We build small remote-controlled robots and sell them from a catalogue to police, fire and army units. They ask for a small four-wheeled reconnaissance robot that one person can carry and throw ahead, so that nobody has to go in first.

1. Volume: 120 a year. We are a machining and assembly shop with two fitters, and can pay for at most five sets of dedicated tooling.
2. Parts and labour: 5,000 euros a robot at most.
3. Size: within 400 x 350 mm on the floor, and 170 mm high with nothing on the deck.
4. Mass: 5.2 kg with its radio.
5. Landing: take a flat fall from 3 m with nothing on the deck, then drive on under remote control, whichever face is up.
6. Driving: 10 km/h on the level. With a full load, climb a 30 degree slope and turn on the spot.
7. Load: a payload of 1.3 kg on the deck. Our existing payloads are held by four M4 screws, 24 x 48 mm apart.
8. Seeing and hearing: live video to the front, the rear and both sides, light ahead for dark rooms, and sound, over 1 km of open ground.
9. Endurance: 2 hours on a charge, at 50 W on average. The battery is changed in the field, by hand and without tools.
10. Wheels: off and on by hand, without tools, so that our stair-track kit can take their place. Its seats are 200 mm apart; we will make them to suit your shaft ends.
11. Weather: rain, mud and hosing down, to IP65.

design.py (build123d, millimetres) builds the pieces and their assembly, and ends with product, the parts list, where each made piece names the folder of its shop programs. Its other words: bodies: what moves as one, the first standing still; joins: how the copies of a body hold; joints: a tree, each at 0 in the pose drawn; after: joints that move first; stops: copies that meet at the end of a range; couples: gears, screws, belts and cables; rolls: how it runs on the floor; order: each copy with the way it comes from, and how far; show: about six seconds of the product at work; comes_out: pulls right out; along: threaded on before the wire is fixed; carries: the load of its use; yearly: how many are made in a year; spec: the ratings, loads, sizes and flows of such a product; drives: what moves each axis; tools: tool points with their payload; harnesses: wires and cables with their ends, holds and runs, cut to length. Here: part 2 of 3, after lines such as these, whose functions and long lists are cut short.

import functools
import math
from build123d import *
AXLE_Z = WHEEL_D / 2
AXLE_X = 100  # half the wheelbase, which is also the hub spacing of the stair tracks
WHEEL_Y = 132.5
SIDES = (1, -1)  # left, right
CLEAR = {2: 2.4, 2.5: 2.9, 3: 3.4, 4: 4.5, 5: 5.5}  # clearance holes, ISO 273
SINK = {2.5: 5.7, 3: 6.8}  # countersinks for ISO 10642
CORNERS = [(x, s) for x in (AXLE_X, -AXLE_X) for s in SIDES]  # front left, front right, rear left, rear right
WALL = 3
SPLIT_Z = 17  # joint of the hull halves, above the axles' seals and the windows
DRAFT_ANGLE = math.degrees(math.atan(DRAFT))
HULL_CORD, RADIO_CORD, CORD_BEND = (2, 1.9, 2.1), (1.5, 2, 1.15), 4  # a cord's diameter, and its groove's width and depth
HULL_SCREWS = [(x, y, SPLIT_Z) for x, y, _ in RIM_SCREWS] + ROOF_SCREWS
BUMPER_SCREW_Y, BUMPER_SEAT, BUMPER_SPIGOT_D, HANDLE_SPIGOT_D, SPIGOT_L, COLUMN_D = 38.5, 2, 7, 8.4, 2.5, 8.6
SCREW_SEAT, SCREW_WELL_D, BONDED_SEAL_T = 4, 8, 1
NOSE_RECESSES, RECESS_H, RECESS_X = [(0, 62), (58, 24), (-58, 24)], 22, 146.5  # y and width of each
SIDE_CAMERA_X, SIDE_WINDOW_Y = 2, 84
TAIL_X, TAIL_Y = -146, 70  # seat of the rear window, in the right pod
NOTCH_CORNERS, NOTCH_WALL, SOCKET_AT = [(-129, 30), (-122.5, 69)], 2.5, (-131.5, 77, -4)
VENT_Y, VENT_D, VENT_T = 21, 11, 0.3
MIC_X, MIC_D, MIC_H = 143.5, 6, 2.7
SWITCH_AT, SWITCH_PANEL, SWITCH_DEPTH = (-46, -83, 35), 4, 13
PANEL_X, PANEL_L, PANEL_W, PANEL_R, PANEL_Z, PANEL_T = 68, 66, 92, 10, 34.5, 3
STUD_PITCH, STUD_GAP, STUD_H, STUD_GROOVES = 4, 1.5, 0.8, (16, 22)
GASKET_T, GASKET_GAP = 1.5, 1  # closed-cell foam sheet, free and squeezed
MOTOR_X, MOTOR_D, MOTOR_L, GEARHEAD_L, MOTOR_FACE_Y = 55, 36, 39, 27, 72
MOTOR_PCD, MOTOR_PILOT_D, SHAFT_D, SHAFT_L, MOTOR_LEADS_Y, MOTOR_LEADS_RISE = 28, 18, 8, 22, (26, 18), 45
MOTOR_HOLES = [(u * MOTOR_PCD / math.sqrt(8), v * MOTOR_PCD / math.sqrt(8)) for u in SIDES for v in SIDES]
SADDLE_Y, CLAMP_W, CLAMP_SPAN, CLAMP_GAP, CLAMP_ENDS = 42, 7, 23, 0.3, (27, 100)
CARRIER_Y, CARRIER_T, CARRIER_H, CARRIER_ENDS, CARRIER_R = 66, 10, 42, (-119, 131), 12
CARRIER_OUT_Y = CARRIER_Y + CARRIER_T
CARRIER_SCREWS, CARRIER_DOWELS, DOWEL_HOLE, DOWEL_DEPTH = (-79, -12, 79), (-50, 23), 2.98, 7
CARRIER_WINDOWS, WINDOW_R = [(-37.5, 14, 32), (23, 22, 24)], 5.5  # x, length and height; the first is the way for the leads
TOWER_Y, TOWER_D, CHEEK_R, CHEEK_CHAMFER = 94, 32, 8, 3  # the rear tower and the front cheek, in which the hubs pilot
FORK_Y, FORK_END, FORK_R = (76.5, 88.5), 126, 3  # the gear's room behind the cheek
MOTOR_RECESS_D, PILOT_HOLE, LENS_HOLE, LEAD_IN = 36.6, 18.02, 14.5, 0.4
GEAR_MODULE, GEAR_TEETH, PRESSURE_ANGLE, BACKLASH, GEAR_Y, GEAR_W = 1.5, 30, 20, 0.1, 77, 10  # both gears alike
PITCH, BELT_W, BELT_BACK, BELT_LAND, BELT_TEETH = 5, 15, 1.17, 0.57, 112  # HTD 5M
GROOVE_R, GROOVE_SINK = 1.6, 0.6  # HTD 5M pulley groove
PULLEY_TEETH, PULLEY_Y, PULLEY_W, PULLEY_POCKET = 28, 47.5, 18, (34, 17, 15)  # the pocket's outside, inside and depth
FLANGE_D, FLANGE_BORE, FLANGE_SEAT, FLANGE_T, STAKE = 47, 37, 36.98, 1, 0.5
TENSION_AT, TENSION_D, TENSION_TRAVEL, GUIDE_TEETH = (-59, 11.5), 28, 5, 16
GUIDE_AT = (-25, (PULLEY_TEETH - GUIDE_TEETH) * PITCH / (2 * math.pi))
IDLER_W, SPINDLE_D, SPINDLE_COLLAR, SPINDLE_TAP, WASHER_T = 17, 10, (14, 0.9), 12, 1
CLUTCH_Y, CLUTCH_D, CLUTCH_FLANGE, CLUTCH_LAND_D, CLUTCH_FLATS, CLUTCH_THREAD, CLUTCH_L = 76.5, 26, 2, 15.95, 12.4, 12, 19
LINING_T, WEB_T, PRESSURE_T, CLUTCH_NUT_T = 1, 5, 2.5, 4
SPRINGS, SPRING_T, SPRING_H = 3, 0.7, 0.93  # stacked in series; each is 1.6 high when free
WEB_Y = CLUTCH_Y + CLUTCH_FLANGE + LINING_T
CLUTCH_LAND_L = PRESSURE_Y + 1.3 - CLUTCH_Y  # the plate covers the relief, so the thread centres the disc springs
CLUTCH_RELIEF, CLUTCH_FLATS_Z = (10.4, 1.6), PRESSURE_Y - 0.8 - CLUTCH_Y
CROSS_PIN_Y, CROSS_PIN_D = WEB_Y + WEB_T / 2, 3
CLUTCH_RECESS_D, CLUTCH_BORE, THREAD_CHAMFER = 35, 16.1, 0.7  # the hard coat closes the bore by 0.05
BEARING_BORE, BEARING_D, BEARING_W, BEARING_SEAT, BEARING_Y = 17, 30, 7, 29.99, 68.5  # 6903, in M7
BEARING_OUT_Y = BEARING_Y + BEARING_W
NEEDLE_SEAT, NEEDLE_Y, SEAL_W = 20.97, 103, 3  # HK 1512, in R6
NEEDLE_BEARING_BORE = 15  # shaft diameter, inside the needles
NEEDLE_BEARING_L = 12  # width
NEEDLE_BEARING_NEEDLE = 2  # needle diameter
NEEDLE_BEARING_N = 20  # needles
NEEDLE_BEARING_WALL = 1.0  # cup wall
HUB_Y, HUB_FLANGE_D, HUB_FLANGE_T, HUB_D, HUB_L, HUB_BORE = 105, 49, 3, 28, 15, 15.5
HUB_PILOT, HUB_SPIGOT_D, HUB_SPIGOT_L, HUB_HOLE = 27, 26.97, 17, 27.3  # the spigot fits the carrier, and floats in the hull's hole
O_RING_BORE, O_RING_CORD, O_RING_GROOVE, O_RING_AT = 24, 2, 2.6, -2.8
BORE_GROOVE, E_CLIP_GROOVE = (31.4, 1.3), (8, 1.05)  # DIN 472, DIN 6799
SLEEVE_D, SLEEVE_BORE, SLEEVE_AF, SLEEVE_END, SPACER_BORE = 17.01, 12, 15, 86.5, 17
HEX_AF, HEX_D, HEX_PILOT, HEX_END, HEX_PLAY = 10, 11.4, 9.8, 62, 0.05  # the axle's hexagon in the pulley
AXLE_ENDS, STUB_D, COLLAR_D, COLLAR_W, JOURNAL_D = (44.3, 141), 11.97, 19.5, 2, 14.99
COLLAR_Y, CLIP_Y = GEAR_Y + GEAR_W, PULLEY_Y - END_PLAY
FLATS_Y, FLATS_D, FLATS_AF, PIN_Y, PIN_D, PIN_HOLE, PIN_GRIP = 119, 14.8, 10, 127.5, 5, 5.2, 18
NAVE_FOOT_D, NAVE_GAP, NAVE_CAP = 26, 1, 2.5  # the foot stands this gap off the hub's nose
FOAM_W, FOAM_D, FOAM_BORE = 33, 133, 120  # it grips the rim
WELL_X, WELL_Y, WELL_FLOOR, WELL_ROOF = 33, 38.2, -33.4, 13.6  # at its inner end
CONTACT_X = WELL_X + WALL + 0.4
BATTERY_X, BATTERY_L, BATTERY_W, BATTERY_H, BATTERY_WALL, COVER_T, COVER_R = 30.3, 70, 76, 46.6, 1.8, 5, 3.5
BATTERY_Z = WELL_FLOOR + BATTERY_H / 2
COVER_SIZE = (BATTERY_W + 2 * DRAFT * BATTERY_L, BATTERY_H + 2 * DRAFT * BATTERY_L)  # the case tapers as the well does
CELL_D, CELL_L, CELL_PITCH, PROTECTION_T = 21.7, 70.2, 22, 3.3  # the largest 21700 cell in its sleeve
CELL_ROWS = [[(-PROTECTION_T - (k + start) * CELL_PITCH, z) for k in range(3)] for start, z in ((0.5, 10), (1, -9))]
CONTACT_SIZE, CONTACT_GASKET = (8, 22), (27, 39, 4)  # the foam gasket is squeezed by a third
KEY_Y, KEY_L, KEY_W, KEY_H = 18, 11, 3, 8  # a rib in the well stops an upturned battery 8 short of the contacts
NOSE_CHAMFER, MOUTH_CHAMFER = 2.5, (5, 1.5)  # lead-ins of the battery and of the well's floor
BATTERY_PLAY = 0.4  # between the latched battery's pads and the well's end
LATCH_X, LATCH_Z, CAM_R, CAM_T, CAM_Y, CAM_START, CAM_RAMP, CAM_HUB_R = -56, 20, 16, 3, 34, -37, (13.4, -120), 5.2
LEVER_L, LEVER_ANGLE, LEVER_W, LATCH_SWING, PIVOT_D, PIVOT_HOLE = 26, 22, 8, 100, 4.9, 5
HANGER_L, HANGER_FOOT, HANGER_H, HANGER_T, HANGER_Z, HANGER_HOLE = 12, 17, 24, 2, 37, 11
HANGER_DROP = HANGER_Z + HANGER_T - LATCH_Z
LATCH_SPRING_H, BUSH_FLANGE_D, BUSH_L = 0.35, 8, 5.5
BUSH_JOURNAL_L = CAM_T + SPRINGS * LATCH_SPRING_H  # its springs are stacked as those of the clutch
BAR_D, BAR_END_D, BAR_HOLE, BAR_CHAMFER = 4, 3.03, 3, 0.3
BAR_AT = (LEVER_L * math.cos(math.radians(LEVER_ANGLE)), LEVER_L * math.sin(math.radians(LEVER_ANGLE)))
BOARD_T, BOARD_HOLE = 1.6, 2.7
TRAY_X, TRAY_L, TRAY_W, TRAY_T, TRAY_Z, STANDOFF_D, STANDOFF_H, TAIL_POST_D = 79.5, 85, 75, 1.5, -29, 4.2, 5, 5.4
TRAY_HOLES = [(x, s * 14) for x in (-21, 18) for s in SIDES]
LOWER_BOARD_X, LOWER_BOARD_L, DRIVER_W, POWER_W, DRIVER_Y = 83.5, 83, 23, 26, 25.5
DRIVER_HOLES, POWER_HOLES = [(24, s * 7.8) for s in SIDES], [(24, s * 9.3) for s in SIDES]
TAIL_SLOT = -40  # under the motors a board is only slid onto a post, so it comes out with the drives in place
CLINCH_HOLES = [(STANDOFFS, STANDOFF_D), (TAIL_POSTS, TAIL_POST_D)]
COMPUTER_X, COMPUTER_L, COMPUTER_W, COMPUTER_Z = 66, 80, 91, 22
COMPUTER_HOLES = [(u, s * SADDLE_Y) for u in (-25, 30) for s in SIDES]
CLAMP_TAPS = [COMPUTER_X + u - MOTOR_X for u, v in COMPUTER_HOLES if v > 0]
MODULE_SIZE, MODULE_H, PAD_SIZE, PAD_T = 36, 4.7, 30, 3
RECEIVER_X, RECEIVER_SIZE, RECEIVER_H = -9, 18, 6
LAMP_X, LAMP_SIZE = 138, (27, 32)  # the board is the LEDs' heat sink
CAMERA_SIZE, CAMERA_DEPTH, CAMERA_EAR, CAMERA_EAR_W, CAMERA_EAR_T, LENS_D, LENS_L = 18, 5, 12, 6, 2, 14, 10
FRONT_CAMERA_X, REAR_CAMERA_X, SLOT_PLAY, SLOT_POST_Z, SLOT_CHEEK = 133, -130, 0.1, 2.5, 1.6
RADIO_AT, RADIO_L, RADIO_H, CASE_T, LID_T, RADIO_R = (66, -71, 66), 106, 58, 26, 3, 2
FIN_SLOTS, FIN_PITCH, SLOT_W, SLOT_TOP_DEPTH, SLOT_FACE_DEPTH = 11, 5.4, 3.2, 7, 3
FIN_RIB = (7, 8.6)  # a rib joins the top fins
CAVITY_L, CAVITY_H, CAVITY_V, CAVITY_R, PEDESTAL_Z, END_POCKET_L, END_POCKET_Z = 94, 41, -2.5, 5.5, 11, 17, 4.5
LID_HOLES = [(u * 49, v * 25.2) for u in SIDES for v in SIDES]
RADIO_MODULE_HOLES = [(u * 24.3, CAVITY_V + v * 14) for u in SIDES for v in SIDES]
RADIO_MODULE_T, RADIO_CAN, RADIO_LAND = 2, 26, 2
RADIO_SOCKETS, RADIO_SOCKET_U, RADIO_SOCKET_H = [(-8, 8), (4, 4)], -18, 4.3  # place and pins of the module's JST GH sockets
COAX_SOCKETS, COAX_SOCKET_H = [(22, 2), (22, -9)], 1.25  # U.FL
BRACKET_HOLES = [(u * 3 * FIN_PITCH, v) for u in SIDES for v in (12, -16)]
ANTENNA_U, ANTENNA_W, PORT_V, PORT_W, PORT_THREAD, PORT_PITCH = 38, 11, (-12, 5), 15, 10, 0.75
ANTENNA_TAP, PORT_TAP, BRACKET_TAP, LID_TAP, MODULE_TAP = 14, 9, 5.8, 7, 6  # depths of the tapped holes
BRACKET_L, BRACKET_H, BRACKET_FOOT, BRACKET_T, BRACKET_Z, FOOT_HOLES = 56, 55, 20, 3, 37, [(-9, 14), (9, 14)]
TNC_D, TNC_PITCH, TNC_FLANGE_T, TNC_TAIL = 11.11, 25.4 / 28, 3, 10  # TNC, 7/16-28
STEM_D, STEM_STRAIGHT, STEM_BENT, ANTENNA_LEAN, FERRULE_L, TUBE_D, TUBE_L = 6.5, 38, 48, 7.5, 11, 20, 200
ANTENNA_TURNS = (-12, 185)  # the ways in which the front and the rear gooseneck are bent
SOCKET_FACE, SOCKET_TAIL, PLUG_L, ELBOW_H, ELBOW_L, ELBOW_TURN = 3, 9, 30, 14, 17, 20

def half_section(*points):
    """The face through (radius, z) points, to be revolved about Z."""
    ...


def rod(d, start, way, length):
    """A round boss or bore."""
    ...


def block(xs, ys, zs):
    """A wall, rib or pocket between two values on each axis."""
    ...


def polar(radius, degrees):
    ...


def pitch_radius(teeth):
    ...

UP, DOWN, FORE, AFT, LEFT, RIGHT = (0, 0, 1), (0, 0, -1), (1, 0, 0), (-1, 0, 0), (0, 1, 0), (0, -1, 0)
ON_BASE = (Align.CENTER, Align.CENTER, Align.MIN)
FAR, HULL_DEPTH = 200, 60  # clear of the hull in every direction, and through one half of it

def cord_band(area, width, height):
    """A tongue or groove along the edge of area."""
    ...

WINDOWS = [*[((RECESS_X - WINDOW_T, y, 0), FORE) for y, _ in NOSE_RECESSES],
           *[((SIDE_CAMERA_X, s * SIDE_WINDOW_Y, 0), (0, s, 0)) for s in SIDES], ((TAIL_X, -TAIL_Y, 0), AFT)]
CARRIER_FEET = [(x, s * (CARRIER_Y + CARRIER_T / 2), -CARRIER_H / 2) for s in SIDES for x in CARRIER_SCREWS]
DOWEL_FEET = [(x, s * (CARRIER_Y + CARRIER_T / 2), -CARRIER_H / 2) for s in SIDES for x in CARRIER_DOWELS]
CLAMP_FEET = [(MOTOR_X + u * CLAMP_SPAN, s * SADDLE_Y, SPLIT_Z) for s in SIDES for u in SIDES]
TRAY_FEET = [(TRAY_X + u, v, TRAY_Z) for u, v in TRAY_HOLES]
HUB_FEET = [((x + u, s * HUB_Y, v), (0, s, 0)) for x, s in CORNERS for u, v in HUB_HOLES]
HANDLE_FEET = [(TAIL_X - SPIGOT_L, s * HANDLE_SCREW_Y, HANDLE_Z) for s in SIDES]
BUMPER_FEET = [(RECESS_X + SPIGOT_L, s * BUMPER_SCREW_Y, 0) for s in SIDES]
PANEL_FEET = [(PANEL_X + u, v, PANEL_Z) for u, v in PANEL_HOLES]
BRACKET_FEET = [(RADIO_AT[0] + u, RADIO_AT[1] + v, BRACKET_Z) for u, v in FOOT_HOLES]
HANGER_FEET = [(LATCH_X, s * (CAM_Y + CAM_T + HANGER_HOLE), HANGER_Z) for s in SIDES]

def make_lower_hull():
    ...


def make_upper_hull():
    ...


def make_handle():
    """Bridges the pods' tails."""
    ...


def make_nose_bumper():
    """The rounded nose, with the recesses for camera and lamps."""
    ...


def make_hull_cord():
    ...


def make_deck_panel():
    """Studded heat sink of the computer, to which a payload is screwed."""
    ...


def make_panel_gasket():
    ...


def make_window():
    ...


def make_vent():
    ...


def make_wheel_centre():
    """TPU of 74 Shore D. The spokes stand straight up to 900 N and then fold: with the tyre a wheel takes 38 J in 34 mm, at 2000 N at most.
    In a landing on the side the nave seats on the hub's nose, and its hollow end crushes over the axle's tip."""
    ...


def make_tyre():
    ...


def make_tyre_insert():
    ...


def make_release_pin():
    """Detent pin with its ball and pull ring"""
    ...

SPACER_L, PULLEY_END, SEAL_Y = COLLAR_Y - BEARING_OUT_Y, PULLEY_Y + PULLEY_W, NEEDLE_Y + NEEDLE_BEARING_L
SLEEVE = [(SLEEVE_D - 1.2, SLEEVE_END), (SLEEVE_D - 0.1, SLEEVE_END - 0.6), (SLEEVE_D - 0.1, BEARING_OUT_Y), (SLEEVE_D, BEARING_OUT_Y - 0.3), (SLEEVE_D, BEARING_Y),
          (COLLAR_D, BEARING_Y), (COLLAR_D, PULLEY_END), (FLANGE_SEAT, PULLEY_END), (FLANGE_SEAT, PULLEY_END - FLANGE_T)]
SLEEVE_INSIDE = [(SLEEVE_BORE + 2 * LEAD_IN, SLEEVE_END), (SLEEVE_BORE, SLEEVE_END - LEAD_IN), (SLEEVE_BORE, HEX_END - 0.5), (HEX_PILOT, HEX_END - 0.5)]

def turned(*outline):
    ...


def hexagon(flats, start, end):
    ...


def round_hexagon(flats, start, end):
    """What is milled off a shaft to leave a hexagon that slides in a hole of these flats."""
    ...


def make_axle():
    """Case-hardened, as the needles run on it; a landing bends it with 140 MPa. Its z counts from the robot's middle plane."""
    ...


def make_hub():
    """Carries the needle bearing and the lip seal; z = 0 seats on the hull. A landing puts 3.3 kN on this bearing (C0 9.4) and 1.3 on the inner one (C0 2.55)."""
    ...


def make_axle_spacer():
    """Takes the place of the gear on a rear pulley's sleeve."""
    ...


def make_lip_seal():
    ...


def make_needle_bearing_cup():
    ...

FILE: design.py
def make_needle_bearing_needles():
    middle, room = (NEEDLE_BEARING_BORE + NEEDLE_BEARING_NEEDLE) / 2, NEEDLE_BEARING_L - 2 * NEEDLE_BEARING_WALL
    with BuildPart() as needles:
        Cylinder(middle + 0.25 * NEEDLE_BEARING_NEEDLE, room - 0.2)  # the cage
        Cylinder(middle - 0.2 * NEEDLE_BEARING_NEEDLE, room, mode=Mode.SUBTRACT)
        with PolarLocations(middle, NEEDLE_BEARING_N):
            Cylinder(NEEDLE_BEARING_NEEDLE / 2 - 0.01, room - 0.4 * NEEDLE_BEARING_NEEDLE - 0.6)
    return Pos(0, 0, NEEDLE_BEARING_L / 2) * needles.part


def make_bore_circlip():
    outer = BORE_GROOVE[0] / 2
    with BuildPart() as clip:
        with BuildSketch():
            Circle(outer)
            with Locations((0, -0.6)):
                Circle(outer - 2.3, mode=Mode.SUBTRACT)
            with Locations((-4.7, -12.3), (4.7, -12.3)):
                Circle(2.2)
                Circle(1, mode=Mode.SUBTRACT)
            Rectangle(5.4, 20, align=(Align.CENTER, Align.MAX), mode=Mode.SUBTRACT)
        extrude(amount=1.2)
    return clip.part


def make_e_clip():
    with BuildPart() as clip:
        with BuildSketch():
            Circle(8)
            Circle(E_CLIP_GROOVE[0] / 2, mode=Mode.SUBTRACT)
            Polygon((0, -3.3), (2.3, -3.3), (8, -5), (8, 5), (2.3, 3.3), (0, 3.3), align=None, mode=Mode.SUBTRACT)
        extrude(amount=1)
    return clip.part


def make_o_ring():
    with BuildPart() as seal:
        Torus((O_RING_BORE + O_RING_CORD) / 2, O_RING_CORD / 2)
    return seal.part


# ---------------------------------------------------------------- Drives

def carrier_outline(rear, height, corner):
    """From x = rear to the carrier's front end."""
    with BuildSketch() as outline:
        with Locations(((rear + CARRIER_ENDS[1]) / 2, 0)):
            RectangleRounded(CARRIER_ENDS[1] - rear, height, corner)
    return outline.face()


CARRIER_PLATE, CARRIER_CHEEK = (CARRIER_ENDS[0], CARRIER_H, CARRIER_R), (AXLE_X - TOWER_D / 2, TOWER_D, CHEEK_R)


def make_carrier():
    """One side's drive plate, alike above and below so that it serves both sides; z = 0 is its inboard face.
    Each inner bearing's seat is bored in line with the pilot of its hub, so the hull has no part in aligning an axle."""
    top, front, axles = TOWER_Y - CARRIER_Y, CARRIER_ENDS[1], [(s * AXLE_X, 0) for s in SIDES]
    bore = Solid.revolve(turned((0, 0), (BEARING_SEAT + 2 * LEAD_IN, 0), (BEARING_SEAT, LEAD_IN), (BEARING_SEAT, BEARING_OUT_Y - CARRIER_Y),
                                (HUB_PILOT, BEARING_OUT_Y - CARRIER_Y), (HUB_PILOT, top - LEAD_IN), (HUB_PILOT + 2 * LEAD_IN, top), (0, top)), 360, Axis.Z)
    with BuildPart() as carrier:
        extrude(carrier_outline(*CARRIER_PLATE), CARRIER_T)
        extrude(carrier_outline(*CARRIER_CHEEK), top)
        add(rod(TOWER_D, (-AXLE_X, 0, 0), UP, top))
        with BuildSketch(Plane.XZ):  # the gear's room, and the corner that clears the hull's rim
            with Locations((AXLE_X, sum(FORK_Y) / 2 - CARRIER_Y)):
                RectangleRounded(2 * (FORK_END - AXLE_X), FORK_Y[1] - FORK_Y[0], FORK_R)
            Polygon((front, top - CHEEK_CHAMFER), (front, top), (front - CHEEK_CHAMFER, top), align=None)
        extrude(amount=CARRIER_H, both=True, mode=Mode.SUBTRACT)
        with Locations(*axles):
            add([bore, rod(BORE_GROOVE[0], (0, 0, BEARING_Y - CARRIER_Y), DOWN, BORE_GROOVE[1])], mode=Mode.SUBTRACT)
        with BuildSketch():
            for x, *size in CARRIER_WINDOWS:
                with Locations((x, 0)):
                    RectangleRounded(*size, WINDOW_R)
            with Locations(*[(TENSION_AT[0], s * TENSION_AT[1]) for s in SIDES]):
                SlotCenterToCenter(TENSION_TRAVEL, CLEAR[5], rotation=90)
        extrude(amount=CARRIER_T, mode=Mode.SUBTRACT)
        with Locations(*[(GUIDE_AT[0], s * GUIDE_AT[1]) for s in SIDES]):
            Hole(CLEAR[5] / 2)
        with Locations((SIDE_CAMERA_X, 0)):
            Hole(LENS_HOLE / 2)
        with Locations((MOTOR_X, 0)):
            Cylinder(MOTOR_RECESS_D / 2, MOTOR_FACE_Y - CARRIER_Y, align=ON_BASE, mode=Mode.SUBTRACT)
            Hole(PILOT_HOLE / 2)
        with Locations(*[(MOTOR_X + u, v, CARRIER_T) for u, v in MOTOR_HOLES]):
            CounterSinkHole(CLEAR[3] / 2, SINK[3] / 2, counter_sink_angle=90)
        with Locations(*[(SIDE_CAMERA_X, s * CAMERA_EAR) for s in SIDES]):  # M2
            Hole(1)
        add([rod(CLEAR[4], (x, -CARRIER_H, CARRIER_T / 2), LEFT, 2 * CARRIER_H) for x in CARRIER_SCREWS], mode=Mode.SUBTRACT)
        add([rod(DOWEL_HOLE, (x, s * CARRIER_H / 2, CARRIER_T / 2), (0, -s, 0), DOWEL_DEPTH) for x in CARRIER_DOWELS for s in SIDES], mode=Mode.SUBTRACT)
    return carrier.part


def make_motor_clamp():
    """Presses the motor into the hull's saddle and carries the computer board; origin on the motor's axis."""
    rear, front = (x - MOTOR_X for x in CLAMP_ENDS)
    foot = SPLIT_Z + CLAMP_GAP
    with BuildPart() as clamp:
        with BuildSketch(Plane.XZ) as outline:
            Polygon((rear, foot), (-16, foot), (-16, 10), (16, 10), (16, foot), (front, foot), (front, COMPUTER_Z), (rear, COMPUTER_Z), align=None)
            fillet([v for v in outline.vertices() if abs(v.Y - foot) < 0.01 and abs(v.X) < 17], 3.2)
            Circle(MOTOR_D / 2, mode=Mode.SUBTRACT)
        extrude(amount=CLAMP_W / 2, both=True)
        with Locations(*[(s * CLAMP_SPAN, 0, COMPUTER_Z) for s in SIDES]):
            CounterSinkHole(CLEAR[2.5] / 2, SINK[2.5] / 2, counter_sink_angle=90)
        with Locations(*[(u, 0, COMPUTER_Z) for u in CLAMP_TAPS]):  # M2.5
            Hole(1.25, COMPUTER_Z - SPLIT_Z + 1)
    return clamp.part


def make_gearhead():
    with BuildPart() as gearhead:
        with Locations((0, 0, -GEARHEAD_L)):
            Cylinder(MOTOR_D / 2, GEARHEAD_L, align=ON_BASE)
        chamfer(gearhead.edges().filter_by(GeomType.CIRCLE), 0.4)
        Cylinder(MOTOR_PILOT_D / 2, 2.5, align=ON_BASE)
        with Locations(*MOTOR_HOLES):
            Hole(1.5, 7)
        Hole(SHAFT_D / 2 + 0.03, 12)
    return gearhead.part


def make_motor():
    """Its leads leave toward +X, near the encoder's end."""
    with BuildPart() as motor:
        with Locations((0, 0, -GEARHEAD_L - MOTOR_L)):
            Cylinder(MOTOR_D / 2, MOTOR_L, align=ON_BASE)
        chamfer(motor.edges().filter_by(GeomType.CIRCLE), 0.6)
        with BuildSketch(Plane((0, 0, sum(MOTOR_LEADS_Y) / 2 - MOTOR_FACE_Y), x_dir=UP, z_dir=FORE)):
            SlotOverall(16, 8)
        extrude(amount=MOTOR_D / 2 + 1)
    return motor.part


def make_gearhead_shaft():
    r = SHAFT_D / 2 - 0.01
    with BuildPart() as shaft:
        revolve(half_section((0, -11.9), (r, -11.9), (r, SHAFT_L - 0.5), (r - 0.5, SHAFT_L), (0, SHAFT_L)), Axis.Z)
        add(rod(CROSS_PIN_D, (0, -SHAFT_D, CROSS_PIN_Y - MOTOR_FACE_Y), LEFT, 2 * SHAFT_D), mode=Mode.SUBTRACT)
    return shaft.part


def make_clutch_hub():
    bore, land, thread, (relief, relief_w) = SHAFT_D / 2, CLUTCH_LAND_D / 2, CLUTCH_THREAD / 2, CLUTCH_RELIEF
    with BuildPart() as hub:
        revolve(half_section((bore, 0), (CLUTCH_D / 2, 0), (CLUTCH_D / 2, CLUTCH_FLANGE), (land, CLUTCH_FLANGE), (land, CLUTCH_LAND_L),
                             (relief / 2, CLUTCH_LAND_L), (relief / 2, CLUTCH_LAND_L + relief_w), (thread, CLUTCH_LAND_L + relief_w),
                             (thread, CLUTCH_L - THREAD_CHAMFER), (thread - THREAD_CHAMFER, CLUTCH_L), (bore, CLUTCH_L)), Axis.Z)
        add([block((-land, land), (s * CLUTCH_FLATS / 2, s * CLUTCH_D), (CLUTCH_FLATS_Z, CLUTCH_L)) for s in SIDES], mode=Mode.SUBTRACT)
        add(rod(DOWEL_HOLE, (0, -CLUTCH_D, CROSS_PIN_Y - CLUTCH_Y), LEFT, 2 * CLUTCH_D), mode=Mode.SUBTRACT)
    return hub.part


def make_pressure_plate():
    with BuildPart() as plate:
        with BuildSketch(mode=Mode.PRIVATE) as eye:
            Circle(CLUTCH_BORE / 2 + 0.15)
            Rectangle(CLUTCH_D, CLUTCH_FLATS + 0.3, mode=Mode.INTERSECT)
        with BuildSketch():
            Circle(CLUTCH_D / 2)
            add(eye.sketch, mode=Mode.SUBTRACT)
        extrude(amount=PRESSURE_T)
    return plate.part


def disc_spring(outside, bore, thickness, height):
    with BuildPart() as spring:
        revolve(turned((outside, 0), (outside, thickness), (bore, height), (bore, height - thickness)), Axis.Z)
    return spring.part


def make_disc_spring():
    """DIN 2093 C 25. The nut is set until the linings slip at 4.5 N m, which takes about 600 N; after 0.5 of wear the stack still holds 4 N m."""
    return disc_spring(25, 12.2, SPRING_T, SPRING_H)


def toothed(teeth):
    """The section of an HTD 5M pulley."""
    tip = pitch_radius(teeth) - BELT_LAND
    with BuildSketch() as section:
        Circle(tip)
        with PolarLocations(tip, teeth):
            SlotCenterToCenter(2 * GROOVE_SINK, 2 * GROOVE_R, mode=Mode.SUBTRACT)
    return section.sketch


def gear_section():
    """Involute teeth, the first on +X; each flank is drawn as one arc"""
    pitch, pressure = GEAR_MODULE * GEAR_TEETH / 2, math.radians(PRESSURE_ANGLE)
    base, root, tip = pitch * math.cos(pressure), pitch - 1.25 * GEAR_MODULE, pitch + GEAR_MODULE

    def flank(r, side):
        roll = math.acos(min(base / r, 1))
        half = (math.pi * GEAR_MODULE / 2 - BACKLASH) / (2 * pitch) + math.tan(pressure) - pressure - math.tan(roll) + roll
        return polar(r, side * math.degrees(half))

    with BuildSketch() as tooth:
        with BuildLine():
            for s in SIDES:
                ThreePointArc(flank(base, s), flank(pitch, s), flank(tip, s))
            ThreePointArc(flank(tip, -1), (tip, 0), flank(tip, 1))
            Polyline(flank(base, -1), (0, 0), flank(base, 1))
        make_face()
    with BuildSketch() as section:
        Circle(root)
        with PolarLocations(0, GEAR_TEETH):
            add(tooth.sketch)
    return section.sketch


def make_clutch_gear():
    """Hard-anodised, and hollow on both sides for the linings; z = 0 is the web's inboard face."""
    with BuildPart() as gear:
        extrude(gear_section().moved(Location((0, 0, GEAR_Y - WEB_Y))), GEAR_W, dir=UP)
        add([rod(CLUTCH_RECESS_D, (0, 0, 0), DOWN, GEAR_W), rod(CLUTCH_RECESS_D, (0, 0, WEB_T), UP, GEAR_W)], mode=Mode.SUBTRACT)
        Hole(CLUTCH_BORE / 2)
    return gear.part


def make_axle_gear():
    """Greased. Its teeth bend with 18 MPa at the rated torque and 37 when the clutch slips; its boss bears on the bearing's inner ring."""
    with BuildPart() as gear:
        extrude(gear_section(), GEAR_W, dir=UP)
        add(rod(COLLAR_D, (0, 0, 0), DOWN, GEAR_Y - BEARING_OUT_Y))
        add(hexagon(SLEEVE_AF, -GEAR_W, GEAR_W), mode=Mode.SUBTRACT)
    return gear.part


def pulley_blank():
    """Its sleeve runs in the inner bearing, so a drive is whole without its axles. Its z counts from the robot's middle plane."""
    with BuildPart() as pulley:
        extrude(toothed(PULLEY_TEETH).moved(Location((0, 0, PULLEY_Y + FLANGE_T))), PULLEY_W - 2 * FLANGE_T)
        add(rod(COLLAR_D, (0, 0, PULLEY_Y), UP, PULLEY_W), mode=Mode.SUBTRACT)
        revolve(turned(*SLEEVE, (FLANGE_SEAT, PULLEY_Y), (HEX_PILOT, PULLEY_Y), *SLEEVE_INSIDE[::-1]), Axis.Z)
        add([ring(*PULLEY_POCKET, PULLEY_Y), hexagon(HEX_AF, PULLEY_Y, HEX_END), round_hexagon(SLEEVE_AF, BEARING_OUT_Y - 0.3, SLEEVE_END)], mode=Mode.SUBTRACT)
    return pulley.part


def make_axle_pulley():
    """A ring punch stakes each end into the chamfer of its flange."""
    with BuildPart() as pulley:
        add(pulley_blank())
        for face, way in ((PULLEY_Y, 1), (PULLEY_END, -1)):
            for d, mode in ((FLANGE_SEAT, Mode.ADD), (FLANGE_SEAT - 4 * STAKE, Mode.SUBTRACT)):
                revolve(turned((d, face), (d + 2 * STAKE, face), (d, face + way * STAKE)), Axis.Z, mode=mode)
    return pulley.part


def make_pulley_flange():
    with BuildPart() as flange:
        add(ring(FLANGE_D, FLANGE_BORE, FLANGE_T))
        chamfer(flange.edges().group_by(Axis.Z)[-1].sort_by(SortBy.LENGTH)[0], STAKE)
    return flange.part


def belt_line(out=0):
    """The belt's pitch line, or the line that far outside it: clockwise from the bottom of the front pulley."""
    wheels = [*[(Vector(s * AXLE_X, 0), pitch_radius(PULLEY_TEETH)) for s in SIDES],
              (Vector(TENSION_AT), -TENSION_D / 2 - BELT_BACK), (Vector(GUIDE_AT), pitch_radius(GUIDE_TEETH))]
    runs = []
    for (a, r), (b, q) in zip(wheels, wheels[1:] + wheels[:1]):
        normal = (b - a).normalized().rotate(Axis.Z, math.degrees(math.acos((r - q) / (b - a).length)))
        runs.append(Edge.make_line(a + normal * (r + out), b + normal * (q + out)))
    return Wire([edge for run, after in zip(runs, runs[1:] + runs[:1]) for edge in (run, Edge.make_tangent_arc(run @ 1, run % 1, after @ 0))])


def make_belt():
    line, tooth = belt_line(), ((-1.5, 0), (-0.8, 1.9), (0.8, 1.9), (1.5, 0))
    corners = [((k + along / PITCH) / BELT_TEETH % 1, BELT_LAND + depth) for k in range(BELT_TEETH) for along, depth in tooth]
    with BuildPart() as belt:
        with BuildSketch():
            add(Face(belt_line(BELT_BACK)))
            Polygon(*[line @ u + (line % u).rotate(Axis.Z, -90) * depth for u, depth in reversed(corners)], align=None, mode=Mode.SUBTRACT)
        extrude(amount=BELT_W / 2, both=True)
    return belt.part


def make_idler_spindle():
    """The fixed part of either idler, tapped M5; z = 0 seats on the carrier."""
    collar, thickness = SPINDLE_COLLAR
    with BuildPart() as spindle:
        add([rod(collar, (0, 0, 0), UP, thickness), rod(SPINDLE_D, (0, 0, 0), UP, thickness + IDLER_W)])
        add(rod(5, (0, 0, 0), UP, SPINDLE_TAP), mode=Mode.SUBTRACT)
    return spindle.part


def make_tension_idler():
    return ring(TENSION_D, SPINDLE_D + 0.1, IDLER_W)


def make_guide_idler():
    with BuildPart() as idler:
        extrude(toothed(GUIDE_TEETH), IDLER_W)
        Hole(SPINDLE_D / 2 + 0.05)
    return idler.part


# ---------------------------------------------------------------- Battery and latch

def key_groove(wall=0):
    """The battery's groove for the well's key, or with a wall what it takes from the cells' room."""
    half = KEY_W / 2 + 0.8 + wall
    return block((WELL_X - KEY_L - BATTERY_X - 1 - wall, 0), (KEY_Y - half, KEY_Y + half), (-BATTERY_H, KEY_H + 0.8 + wall - BATTERY_H / 2))


def make_battery_case():
    """Open at the rear; the origin is the middle of its front face"""
    with BuildPart() as room:
        with BuildSketch(Plane.YZ.offset(-BATTERY_WALL)):
            Rectangle(BATTERY_W - 2 * BATTERY_WALL, BATTERY_H - 2 * BATTERY_WALL)
        extrude(amount=-BATTERY_L)
        chamfer(room.edges().group_by(Axis.X)[-1], NOSE_CHAMFER / 2)
        add(key_groove(BATTERY_WALL), mode=Mode.SUBTRACT)
    with BuildPart() as case:
        with BuildSketch(Plane.YZ.offset(-BATTERY_L)):
            RectangleRounded(*COVER_SIZE, COVER_R)
        extrude(amount=BATTERY_L, taper=DRAFT_ANGLE)
        chamfer(case.edges().group_by(Axis.X)[-1], NOSE_CHAMFER)
        add(room.part, mode=Mode.SUBTRACT)
        add(key_groove(), mode=Mode.SUBTRACT)
        with GridLocations(0, 52, 1, 2):  # pads, which take a landing on the nose off the contacts
            Box(WELL_X - BATTERY_PLAY - BATTERY_X, 6, 36, align=(Align.MIN, Align.CENTER, Align.CENTER))
        Box(3 * BATTERY_WALL, CONTACT_SIZE[0] + 0.6, CONTACT_SIZE[1] + 0.6, mode=Mode.SUBTRACT)
    return case.part


def make_battery_cover():
    """With a grip, a bulge for the last cell, and a hollow for each latch cam; the origin is the middle of the case's mouth"""
    mouth = BATTERY_X - BATTERY_L
    last_cells = [(BATTERY_L - BATTERY_WALL + x, z) for *_, (x, z) in CELL_ROWS]
    with BuildPart() as cover:
        with BuildSketch(Plane.YZ):
            RectangleRounded(*COVER_SIZE, COVER_R)
        extrude(amount=-COVER_T)
        chamfer(cover.edges().group_by(Axis.X)[0], 1)
        with BuildSketch(Plane.XZ):  # grip
            Polygon((-COVER_T, 0), (-COVER_T, 6), (-COVER_T - 6, 6), (-COVER_T - 7, 10), (-COVER_T - 10, 10), (-COVER_T - 10, 3), align=None)
        extrude(amount=18, both=True)
        with Locations(Plane.XZ * Location(last_cells[1])):
            Cylinder(CELL_PITCH / 2 + 0.3 + BATTERY_WALL, BATTERY_W)
        with Locations(*[Plane.XZ * Location(cell) for cell in last_cells]):
            Cylinder(CELL_PITCH / 2 + 0.3, BATTERY_W - 2 * BATTERY_WALL, mode=Mode.SUBTRACT)
        split(bisect_by=Plane.YZ, keep=Keep.BOTTOM)
        with BuildSketch(Plane.YZ):  # tongues
            with GridLocations(0, BATTERY_H - 2 * BATTERY_WALL - 1.3, 1, 2):
                Rectangle(BATTERY_W - 2 * BATTERY_WALL - 0.3, 1)
        extrude(amount=3)
        add([rod(2 * CAM_R, (LATCH_X - mouth, s * (CAM_Y - 1), LATCH_Z - BATTERY_Z), (0, s, 0), FAR) for s in SIDES], mode=Mode.SUBTRACT)
    return cover.part


def make_cell_pack():
    """Six cells between end plates, with the protection board and its contact pads in front"""
    with BuildPart() as pack:
        with Locations(*[Plane.XZ * Location(cell) for row in CELL_ROWS for cell in row]):
            Cylinder(CELL_D / 2, CELL_L)
        with BuildSketch(*[Plane.XZ.offset(s * (CELL_L / 2 + 0.35)) for s in SIDES]):
            for first, middle, _ in CELL_ROWS:
                SlotCenterPoint(middle, first, CELL_PITCH)
        extrude(amount=0.35, both=True)
        add([block((-PROTECTION_T, 0), (-30, 30), (-12, 18)), block((-CELL_PITCH / 4, -PROTECTION_T), (-30, 30), (5, 15))])  # the board on its saddle
        Box(2 * BATTERY_WALL, *CONTACT_SIZE)
    return pack.part


def make_contact_block():
    """Two sprung contacts; the origin is the middle of the flange's seat"""
    reach = CONTACT_X - BATTERY_X
    with BuildPart() as contacts:
        Box(2, CONTACT_SIZE[0] + 3, CONTACT_SIZE[1] + 4, align=(Align.MIN, Align.CENTER, Align.CENTER))
        Box(WALL, *CONTACT_SIZE, align=(Align.MAX, Align.CENTER, Align.CENTER))
        add([rod(3.5, (0, 0, s * 6), AFT, reach) for s in SIDES])
    return contacts.part


def make_contact_gasket():
    width, height, thickness = CONTACT_GASKET
    with BuildPart() as gasket:
        with BuildSketch():
            RectangleRounded(width, height, 7.5)
            RectangleRounded(width - 10, height - 10, 2.5, mode=Mode.SUBTRACT)
        extrude(amount=thickness)
    return gasket.part


def make_latch_cam():
    """A ramp draws the battery home. The rim after it is concentric with the pivot, so the battery's thrust cannot turn it."""
    with BuildPart() as cam:
        with BuildSketch():
            with BuildLine():
                rim = CenterArc((0, 0), CAM_R, CAM_START, LEVER_ANGLE - CAM_START)
                ramp = TangentArc(rim @ 0, polar(*CAM_RAMP), tangent=-(rim % 0))
                Polyline(ramp @ 1, (-CAM_HUB_R / 2, 0), rim @ 1)
            make_face()
            Circle(CAM_HUB_R)
            SlotCenterPoint(polar(LEVER_L / 2, LEVER_ANGLE), BAR_AT, LEVER_W)
            Circle(PIVOT_HOLE / 2, mode=Mode.SUBTRACT)
            with Locations(BAR_AT):
                Circle(BAR_HOLE / 2, mode=Mode.SUBTRACT)
        extrude(amount=CAM_T)
    return cam.part


def make_latch_bar():
    with BuildPart() as bar:
        Cylinder(BAR_END_D / 2, 2 * (CAM_Y + CAM_T))
        chamfer(bar.edges().filter_by(GeomType.CIRCLE), BAR_CHAMFER)
        Cylinder(BAR_D / 2, 2 * CAM_Y)
    return bar.part


BUSH_OUTLINE = [(PIVOT_D, 0), (PIVOT_D, BUSH_JOURNAL_L), (BUSH_FLANGE_D, BUSH_JOURNAL_L), (BUSH_FLANGE_D, BUSH_L)]


def make_latch_bush():
    """A cam's pivot, tapped M2.5: screwed tight against its hanger, it gives the friction springs their height"""
    with BuildPart() as bush:
        revolve(turned((2.5, 0), *BUSH_OUTLINE, (2.5, BUSH_L)), Axis.Z)
    return bush.part


def make_latch_spring():
    """DIN 2093 C 10 at 50 N, which holds the latch by friction. Stacked in series, they take up the tolerance of the cam's sheet"""
    return disc_spring(10, 5.2, 0.25, LATCH_SPRING_H)


def bent_angle(length, foot, height, thickness):
    """Sheet bent about X at a radius of one thickness: the foot lies along +Y and the leg stands along +Z."""
    with BuildPart() as angle:
        with BuildSketch(Plane.YZ) as section:
            Polygon((0, 0), (foot, 0), (foot, thickness), (thickness, thickness), (thickness, height), (0, height), align=None)
            fillet(section.vertices().sort_by_distance((thickness, thickness))[0], thickness)
            fillet(section.vertices().sort_by_distance((0, 0))[0], 2 * thickness)
        extrude(amount=length / 2, both=True)
    return angle.part


def make_latch_hanger():
    """Screwed to a pod's top; its leg hangs between two guides, which take the battery's thrust."""
    with BuildPart() as hanger:
        add(bent_angle(HANGER_L, HANGER_FOOT, HANGER_H, HANGER_T))
        add(rod(CLEAR[4], (0, HANGER_HOLE, 0), UP, HANGER_T), mode=Mode.SUBTRACT)
        with Locations(Plane((0, HANGER_T, HANGER_DROP), z_dir=LEFT)):
            CounterSinkHole(CLEAR[2.5] / 2, SINK[2.5] / 2, counter_sink_angle=90)
    return hanger.part


# ---------------------------------------------------------------- Electronics

def plate(length, width, thickness, holes=(), hole_d=0, corner=2):
    with BuildPart() as flat:
        with BuildSketch():
            RectangleRounded(length, width, corner)
            if holes:
                with Locations(*holes):
                    Circle(hole_d / 2, mode=Mode.SUBTRACT)
        extrude(amount=thickness)
    return flat.part


def tray_blank():
    return plate(TRAY_L, TRAY_W, TRAY_T, TRAY_HOLES, CLEAR[3], 3)


def make_tray():
    with BuildPart() as tray:
        add(tray_blank())
        for places, d in CLINCH_HOLES:
            with Locations(*[(x - TRAY_X, y) for x, y in places]):
                Hole(d / 2)
    return tray.part


def lower_board(width, holes):
    with BuildPart() as board:
        add(plate(LOWER_BOARD_L, width, BOARD_T, holes, BOARD_HOLE))
        with BuildSketch():
            SlotCenterPoint((-LOWER_BOARD_L / 2, 0), (TAIL_SLOT, 0), BOARD_HOLE)
        extrude(amount=BOARD_T, mode=Mode.SUBTRACT)
    return board.part


def make_power_board():
    return lower_board(POWER_W, POWER_HOLES)


def make_driver_board():
    return lower_board(DRIVER_W, DRIVER_HOLES)


def make_computer_board():
    return plate(COMPUTER_L, COMPUTER_W, BOARD_T, COMPUTER_HOLES, BOARD_HOLE)


def make_lamp_board():
    return plate(*LAMP_SIZE, BOARD_T)


def make_computer_module():
    with BuildPart() as module:
        Box(MODULE_SIZE, MODULE_SIZE, 1.2, align=ON_BASE)
        Box(MODULE_SIZE - 3, MODULE_SIZE - 3, MODULE_H, align=ON_BASE)
    return module.part


def make_thermal_pad():
    with BuildPart() as pad:
        Box(PAD_SIZE, PAD_SIZE, PAD_T, align=ON_BASE)
    return pad.part


def make_camera():
    """M12 x 0.5 lens along +Z, ears along X, lead toward +Y."""
    with BuildPart() as camera:
        with BuildSketch():
            RectangleRounded(CAMERA_SIZE, CAMERA_SIZE, 2)
        extrude(amount=-CAMERA_DEPTH)
        with BuildSketch():
            SlotCenterToCenter(2 * CAMERA_EAR, CAMERA_EAR_W)
            with GridLocations(2 * CAMERA_EAR, 0, 2, 1):
                Circle(1.2, mode=Mode.SUBTRACT)
        extrude(amount=-CAMERA_EAR_T)
        revolve(half_section((0, 0), (LENS_D / 2, 0), (LENS_D / 2, 6), (6, 6), (6, 7.5), (LENS_D / 2, 7.5), (LENS_D / 2, LENS_L), (5.5, LENS_L), (3.5, LENS_L - 1.2), (1.5, LENS_L - 0.5), (0, LENS_L - 0.5)), Axis.Z)
    return camera.part


def make_satellite_receiver():
    """A shielded module under its ceramic patch antenna."""
    with BuildPart() as receiver:
        Box(RECEIVER_SIZE, RECEIVER_SIZE, RECEIVER_H - 2, align=ON_BASE)
        with BuildSketch():
            RectangleRounded(RECEIVER_SIZE - 3, RECEIVER_SIZE - 3, 2)
        extrude(amount=RECEIVER_H)
    return receiver.part


def make_microphone():
    with BuildPart() as capsule:
        Cylinder(MIC_D / 2, MIC_H, align=ON_BASE)
    return capsule.part


def make_main_switch():
    """Rotary switch with a round rubber knob: a landing on the deck presses it, but cannot turn it off."""
    with BuildPart() as switch:
        Cylinder(9.5, 9, align=ON_BASE)
        fillet(switch.edges().sort_by(Axis.Z)[-1], 4)
        add([rod(12, (0, 0, 0), DOWN, 10), rod(10, (0, 0, 0), DOWN, SWITCH_DEPTH)])
    return switch.part


def make_socket():
    """M8 socket, IEC 61076-2-104."""
    with BuildPart() as socket:
        Cylinder(6.5, SOCKET_FACE, align=ON_BASE)
        add(rod(PORT_THREAD, (0, 0, 0), DOWN, SOCKET_TAIL))
        add(rod(8, (0, 0, SOCKET_FACE), DOWN, 7), mode=Mode.SUBTRACT)
    return socket.part


def plug_nut():
    """The threaded nose and grip ring of an M8 plug; z = 0 meets the socket's face."""
    with BuildPart() as nut:
        revolve(half_section((0, -6), (4, -6), (4, 0), (5, 0), (5.5, 0.5), (5.5, 6.5), (5, 7), (0, 7)), Axis.Z)
    return nut.part


def make_socket_cap():
    return plug_nut()


def make_straight_plug():
    with BuildPart() as plug:
        add(plug_nut())
        revolve(half_section((0, 7), (4.8, 7), (4.8, 19), (3.8, 21), (3.2, PLUG_L), (0, PLUG_L)), Axis.Z)
    return plug.part


def make_angled_plug():
    with BuildPart() as plug:
        Cylinder(4.8, ELBOW_H + 5, align=ON_BASE)
        fillet(plug.edges().sort_by(Axis.Z)[-1], 2)
        add(plug_nut())
        add(Solid.make_cone(4, 3.2, ELBOW_L, Plane((0, 0, ELBOW_H), z_dir=FORE)))
    return plug.part


# ---------------------------------------------------------------- Radio

def radio_cord_face(grow=0):
    """The area inside the centre line of the lid's cord, grown all round."""
    out = RADIO_LAND + grow
    with BuildSketch() as area:
        RectangleRounded(CAVITY_L + 2 * out, CAVITY_H + 2 * out, CAVITY_R + out)
    return area.face().moved(Location((0, CAVITY_V, CASE_T)))

def make_radio_case():
    top = RADIO_H / 2
    with BuildPart() as case:
        with BuildSketch():
            RectangleRounded(RADIO_L, RADIO_H, RADIO_R)
        extrude(amount=CASE_T)
        with GridLocations(FIN_PITCH, 0, FIN_SLOTS, 1):  # fins across the top and down the inboard face
            Box(SLOT_W, RADIO_H, 2 * SLOT_FACE_DEPTH, mode=Mode.SUBTRACT)
        with BuildSketch(Plane.XZ.offset(-top)):
            with Locations((0, FIN_RIB[0] - CASE_T / 2), (0, FIN_RIB[1] + CASE_T / 2)):
                with GridLocations(FIN_PITCH, 0, FIN_SLOTS, 1):
                    SlotOverall(CASE_T, SLOT_W, rotation=90)
        extrude(amount=SLOT_TOP_DEPTH, mode=Mode.SUBTRACT)
        with BuildSketch(Plane((0, CAVITY_V, PEDESTAL_Z))):
            RectangleRounded(CAVITY_L, CAVITY_H, CAVITY_R)
        extrude(amount=CASE_T, mode=Mode.SUBTRACT)
        with BuildSketch(Plane((0, CAVITY_V, END_POCKET_Z))):
            with GridLocations(CAVITY_L - END_POCKET_L, 0, 2, 1):
                RectangleRounded(END_POCKET_L, CAVITY_H, CAVITY_R)
        extrude(amount=CASE_T, mode=Mode.SUBTRACT)
        add(cord_band(radio_cord_face, RADIO_CORD[1], -RADIO_CORD[2]), mode=Mode.SUBTRACT)
        taps = [
            *[rod(PORT_THREAD, (s * ANTENNA_U, top, ANTENNA_W), RIGHT, ANTENNA_TAP) for s in SIDES],
            *[rod(PORT_THREAD, (-RADIO_L / 2, v, PORT_W), FORE, PORT_TAP) for v in PORT_V],
            *[rod(3, (u, v, SLOT_FACE_DEPTH), UP, BRACKET_TAP) for u, v in BRACKET_HOLES],
            *[rod(2.5, (u, v, CASE_T), DOWN, LID_TAP) for u, v in LID_HOLES],
            *[rod(2.5, (u, v, PEDESTAL_Z), DOWN, MODULE_TAP) for u, v in RADIO_MODULE_HOLES],
        ]
        add(taps, mode=Mode.SUBTRACT)
    return case.part


def make_radio_lid():
    with BuildPart() as lid:
        with BuildSketch():
            RectangleRounded(RADIO_L, RADIO_H, RADIO_R)
        extrude(amount=LID_T)
        with Locations(*[(u, v, LID_T) for u, v in LID_HOLES]):
            CounterSinkHole(CLEAR[2.5] / 2, SINK[2.5] / 2, counter_sink_angle=90)
    return lid.part


def make_radio_cord():
    """A round cord."""
    d, _, depth = RADIO_CORD
    with BuildPart() as cord:
        add([cord_band(radio_cord_face, d, -depth), cord_band(radio_cord_face, d / 2, d - depth)])
    return cord.part


def make_radio_module():
    with BuildPart() as module:
        with Locations((0, CAVITY_V)):
            add(plate(56, 36, RADIO_MODULE_T, [(u, v - CAVITY_V) for u, v in RADIO_MODULE_HOLES], 2.8))
            Box(RADIO_CAN, 32, 11, align=ON_BASE)
        for v, pins in RADIO_SOCKETS:
            with Locations((RADIO_SOCKET_U, v, RADIO_MODULE_T)):
                Box(4, 1.25 * pins + 3.25, RADIO_SOCKET_H, align=(Align.MIN, Align.CENTER, Align.MIN))
        add([rod(2, (u, v, RADIO_MODULE_T), UP, COAX_SOCKET_H) for u, v in COAX_SOCKETS])
    return module.part


def make_radio_bracket():
    """The origin lies on the deck, under the face that meets the radio."""
    with BuildPart() as bracket:
        add(bent_angle(BRACKET_L, BRACKET_FOOT, BRACKET_H, BRACKET_T))
        add([rod(CLEAR[4], (u, v, 0), UP, BRACKET_T) for u, v in FOOT_HOLES], mode=Mode.SUBTRACT)
        add([rod(CLEAR[3], (u, 0, RADIO_AT[2] + v - BRACKET_Z), LEFT, BRACKET_T) for u, v in BRACKET_HOLES], mode=Mode.SUBTRACT)
    return bracket.part


def make_antenna_socket():
    with BuildPart() as socket:
        with BuildSketch():
            RegularPolygon(6.5, 6, major_radius=False)
        extrude(amount=TNC_FLANGE_T)
        add([rod(TNC_D, (0, 0, TNC_FLANGE_T), UP, 9), rod(PORT_THREAD, (0, 0, 0), DOWN, TNC_TAIL)])
    return socket.part


def stem_top():
    """Where the tube stands on the bent gooseneck."""
    lean = math.radians(ANTENNA_LEAN)
    radius = STEM_BENT / lean
    return Location((radius * (1 - math.cos(lean)), 0, STEM_STRAIGHT + radius * math.sin(lean)), (0, ANTENNA_LEAN, 0)) * Location((0, 0, FERRULE_L))


def make_antenna_stem():
    """TNC plug, tapered boot, gooseneck and ferrule."""
    r, neck = STEM_D / 2, stem_top() * Location((0, 0, -FERRULE_L))
    with BuildPart() as stem:
        revolve(half_section((TNC_D / 2, 0), (7, 0), (7.8, 1), (7.8, 9), (6.6, 10.5), (6.6, 12), (7.2, 12.5), (7.2, 16), (5.6, 18), (5.4, 26),
                             (r, STEM_STRAIGHT), (0, STEM_STRAIGHT), (0, 9.6), (TNC_D / 2, 9.6)), Axis.Z)
        with BuildLine() as bend:
            TangentArc((0, 0, STEM_STRAIGHT), neck.position, tangent=UP)
        with BuildSketch(Plane.XY.offset(STEM_STRAIGHT)):
            Circle(r)
        sweep(path=bend.line)
        with Locations(neck):
            Cone(r + 0.4, r + 1.2, FERRULE_L, align=ON_BASE)
    return stem.part


def make_antenna_tube():
    r, cap = TUBE_D / 2, 9
    with BuildPart() as tube:
        revolve(half_section((0, 0), (r - 1.5, 0), (r, 1.5), (r, TUBE_L - cap), (r + 0.3, TUBE_L - cap), (r + 0.3, TUBE_L - 1), (r - 0.7, TUBE_L), (0, TUBE_L)), Axis.Z)
    return tube.part


# ---------------------------------------------------------------- Standard parts

def ring(outside, bore, length, start=0):
    with BuildPart() as tube:
        with BuildSketch(Plane.XY.offset(start)):
            Circle(outside / 2)
            Circle(bore / 2, mode=Mode.SUBTRACT)
        extrude(amount=length)
    return tube.part


def make_bearing_inner():
    return ring(21.2, BEARING_BORE, BEARING_W)


def make_bearing_outer():
    with BuildPart() as race:
        add(ring(BEARING_D, 21.7, BEARING_W))
        chamfer(race.edges().filter_by(GeomType.CIRCLE).group_by(SortBy.RADIUS)[-1], 0.3)
    return race.part


def make_lining():
    return ring(CLUTCH_D, CLUTCH_BORE + 0.2, LINING_T)


def make_sealing_washer():
    return ring(7.2, 4.1, BONDED_SEAL_T)


def make_tail_post():
    neck = STANDOFF_H + 1.75
    with BuildPart() as standoff:
        revolve(turned((0, 0), (TAIL_POST_D, 0), (TAIL_POST_D, STANDOFF_H), (2.5, STANDOFF_H), (2.5, neck), (4.5, neck), (4.5, neck + 1), (0, neck + 1)), Axis.Z)
    return standoff.part


def make_standoff():
    return ring(STANDOFF_D, 2.5, STANDOFF_H)


def make_insert(d, length):
    return ring(d + 1, d, length, -length)


def make_dowel(length):
    with BuildPart() as dowel:
        Cylinder(1.5, length, align=ON_BASE)
        chamfer(dowel.edges().filter_by(GeomType.CIRCLE), 0.3)
    return dowel.part


def make_nut(d, flats, height):
    with BuildPart() as nut:
        with BuildSketch():
            RegularPolygon(flats / 2, 6, major_radius=False)
            Circle(d / 2, mode=Mode.SUBTRACT)
        extrude(amount=height)
    return nut.part


# head diameter, head height and key of each kind and size
HEADS = {"cap": {2: (3.8, 2, 1.5), 3: (5.5, 3, 2.5), 4: (7, 4, 3)}, "button": {2.5: (4.7, 1.4, 1.5), 3: (5.7, 1.65, 2), 4: (7.6, 2.2, 2.5)},
         "sunk": {2.5: (5.6, 1.55, 1.5), 3: (6.72, 1.86, 2)}}


def make_screw(kind, d, length):
    across, height, key = HEADS[kind][d]
    r, rim = d / 2, across / 2
    head = {"cap": [(r, 0), (rim, 0), (rim, 0.9 * height), (0.9 * rim, height)],
            "button": [(r, 0), (rim, 0), (rim, 0.15 * height), (0.91 * rim, 0.4 * height), (0.4 * rim, height)],
            "sunk": [(r, -height), (rim, 0)]}[kind]
    top = head[-1][1]
    with BuildPart() as screw:
        revolve(half_section((0, -length), (0.76 * r, -length), (r, 0.12 * d - length), *head, (0, top)), Axis.Z)
        with BuildSketch(Plane.XY.offset(top)):
            RegularPolygon(key / 2, 6, major_radius=False)
        extrude(amount=-0.6 * height, mode=Mode.SUBTRACT)
    return screw.part


def make_idler_screw():
    with BuildPart() as screw:
        revolve(turned((0, -20), (3.8, -20), (5, -19.4), (5, 0), (0, 0)), Axis.Z)
        add(hexagon(8, 0, 3.5))
    return screw.part


def make_idler_washer():
    return ring(10, 5.3, WASHER_T)


# ---------------------------------------------------------------- Places

def point(x, y, z):
    """A point of the hull, above the floor."""
    return [x, y, z + AXLE_Z]


def place(at, way=UP, across=None):
    """A piece at a point of the hull, with its z along way and its x along across."""
    return Location(Plane(tuple(point(*at)), x_dir=across or (LEFT if way[0] else FORE), z_dir=way))


def up(z):
    return Location((0, 0, z))


HULL = place((0, 0, 0))


def outward(x, y, s, z=0):
    """On side s, y from the middle plane, with z pointing outboard."""
    return place((x, s * y, z), (0, s, 0))


def on_axles(y, corners=CORNERS):
    return [outward(x, y, s) for x, s in corners]


def on_motors(y):
    return [outward(MOTOR_X, y, s) for s in SIDES]


RADIO = place(RADIO_AT, RIGHT)
RADIO_PORTS = [place((RADIO_AT[0] - RADIO_L / 2, RADIO_AT[1] - PORT_W, RADIO_AT[2] + v), AFT) for v in PORT_V]
ANTENNA_PORTS = [place((RADIO_AT[0] + s * ANTENNA_U, RADIO_AT[1] - ANTENNA_W, RADIO_AT[2] + RADIO_H / 2)) for s in SIDES]
ANTENNAS = [port * Location((0, 0, TNC_FLANGE_T), (0, 0, turn)) for port, turn in zip(ANTENNA_PORTS, ANTENNA_TURNS)]
ELBOW_WAY = Vector(RIGHT).rotate(Axis.Z, -ELBOW_TURN)
PAYLOAD_PORT = place(SOCKET_AT, DOWN, tuple(ELBOW_WAY))
CAMERAS = [place((FRONT_CAMERA_X, 0, 0), FORE), place((REAR_CAMERA_X, -TAIL_Y, 0), AFT, RIGHT),
           *[place((SIDE_CAMERA_X, s * CARRIER_Y, 0), (0, s, 0), (0, 0, s)) for s in SIDES]]  # front, rear, left, right
TENSIONERS, GUIDES = ([place((x, s * CARRIER_Y, z), (0, -s, 0)) for s in SIDES] for x, z in (TENSION_AT, GUIDE_AT))
IDLER_SEATS = [outward(x, CARRIER_OUT_Y, s, z) for x, z in (TENSION_AT, GUIDE_AT) for s in SIDES]
IDLER_Z = CARRIER_Y - PULLEY_Y - (PULLEY_W + IDLER_W) / 2
CLUTCH_STACK, LATCH_STACK = ([up((k + k % 2) * height) * Rot(180 * (k % 2), 0, 0) for k in range(SPRINGS)] for height in (SPRING_H, LATCH_SPRING_H))
PIVOTS = [place((LATCH_X, s * (CAM_Y + CAM_T), LATCH_Z), (0, -s, 0)) for s in SIDES]
LOWER_BOARD_Z = TRAY_Z + STANDOFF_H


def copies(piece, places):
    return [spot * piece for spot in places]


if __name__ == "__main__":
    assembly = Compound(children=[
        HULL * make_lower_hull(),  # Lower hull-1
        HULL * make_upper_hull(),  # Upper hull-1
        HULL * make_hull_cord(),  # Hull cord-1
        *copies(make_sealing_washer(), [place(foot) * up(SCREW_SEAT) for foot in HULL_SCREWS]),  # Sealing washer
        *copies(make_screw("cap", 4, 10), [place(foot) * up(SCREW_SEAT + BONDED_SEAL_T) for foot in HULL_SCREWS]),  # Hull screw
        HULL * make_nose_bumper(),  # Nose bumper-1
        *copies(make_screw("button", 3, 6), [place(foot, FORE) * up(BUMPER_SEAT) for foot in BUMPER_FEET]),  # Bumper screw
        HULL * make_handle(),  # Handle-1
        *copies(make_screw("button", 4, 10), [place(foot, AFT) * up(SCREW_SEAT) for foot in HANDLE_FEET]),  # Handle screw
        *copies(make_insert(4, 6), [place(foot, AFT) for foot in HANDLE_FEET] + [place(foot) for foot in BRACKET_FEET + HANGER_FEET + HULL_SCREWS]),  # Insert M4
        *copies(make_insert(4, 8), [place(foot) for foot in CARRIER_FEET]),  # Carrier insert
        *copies(make_insert(3, 5), [place(foot, way) for foot, way in HUB_FEET]),  # Hub insert
        *copies(make_insert(3, 4), [place(foot) for foot in TRAY_FEET + PANEL_FEET] + [place(foot, FORE) for foot in BUMPER_FEET]),  # Insert M3
        *copies(make_insert(2.5, 6), [place(foot) for foot in CLAMP_FEET]),  # Clamp insert
        place((PANEL_X, 0, PANEL_Z)) * make_deck_panel(),  # Deck panel-1
        place((PANEL_X, 0, PANEL_Z - GASKET_GAP)) * make_panel_gasket(),  # Panel gasket-1
        *copies(make_screw("button", 3, 6), [place(foot) * up(PANEL_T - STUD_H) for foot in PANEL_FEET]),  # Panel screw
        *copies(make_window(), [place(seat, way) for seat, way in WINDOWS]),  # Window
        *copies(make_vent(), [place((RECESS_X, s * VENT_Y, 0), FORE) for s in SIDES]),  # Vent
        place(SWITCH_AT) * make_main_switch(),  # Main switch-1
        place(SWITCH_AT, DOWN) * up(SWITCH_PANEL) * make_nut(12, 14, 2),  # Switch nut-1
        *copies(make_socket(), [PAYLOAD_PORT, RADIO_PORTS[0]]),  # Socket
        RADIO_PORTS[1] * make_socket(),  # Service socket-1
        place(SOCKET_AT) * up(NOTCH_WALL) * make_nut(PORT_THREAD, 12, 2),  # Socket nut-1
        *copies(make_wheel_centre(), on_axles(WHEEL_Y)),  # Wheel centre
        *copies(make_tyre(), on_axles(WHEEL_Y)),  # Tyre
        *copies(make_tyre_insert(), on_axles(WHEEL_Y - FOAM_W / 2)),  # Tyre insert
        *copies(make_release_pin(), [place((x, s * PIN_Y, NAVE_FOOT_D / 2), UP, (0, s, 0)) for x, s in CORNERS]),  # Release pin
        *copies(make_axle(), on_axles(0)),  # Axle
        *copies(make_hub(), on_axles(HUB_Y)),  # Hub
        *copies(make_o_ring(), on_axles(HUB_Y + O_RING_AT)),  # Hub O-ring
        *copies(make_screw("cap", 3, 8), [place(foot, way) * up(HUB_FLANGE_T) for foot, way in HUB_FEET]),  # Hub screw
        *copies(make_needle_bearing_cup(), on_axles(NEEDLE_Y)),  # Needle cup
        *copies(make_needle_bearing_needles(), on_axles(NEEDLE_Y)),  # Needle cage
        *copies(make_lip_seal(), on_axles(SEAL_Y)),  # Lip seal
        *copies(make_bearing_outer(), on_axles(BEARING_Y)),  # Bearing outer
        *copies(make_bearing_inner(), on_axles(BEARING_Y)),  # Bearing inner
        *copies(make_bore_circlip(), [place((x, s * BEARING_Y, 0), (0, -s, 0)) for x, s in CORNERS]),  # Bore circlip
        *copies(make_e_clip(), [place((x, s * CLIP_Y, 0), (0, -s, 0), DOWN) for x, s in CORNERS]),  # Pulley clip
        *copies(make_axle_pulley(), on_axles(0)),  # Axle pulley
        *copies(make_pulley_flange(), [spot * Rot(X=180) for spot in on_axles(PULLEY_Y + FLANGE_T)] + on_axles(PULLEY_END - FLANGE_T)),  # Pulley flange
        *copies(make_axle_gear(), on_axles(GEAR_Y, CORNERS[:2])),  # Axle gear
        *copies(make_axle_spacer(), on_axles(BEARING_OUT_Y, CORNERS[2:])),  # Axle spacer
        *copies(make_carrier(), [outward(0, CARRIER_Y, s) for s in SIDES]),  # Carrier
        *copies(make_dowel(10), [place(foot) * up(-4) for foot in DOWEL_FEET]),  # Carrier dowel
        *copies(make_screw("cap", 4, 50), [place(foot) * up(CARRIER_H) for foot in CARRIER_FEET]),  # Carrier screw
        *copies(make_gearhead(), on_motors(MOTOR_FACE_Y)),  # Gearhead
        *copies(make_motor(), [outward(MOTOR_X, MOTOR_FACE_Y, s) * Rot(0, 0, -s * MOTOR_LEADS_RISE) for s in SIDES]),  # Motor
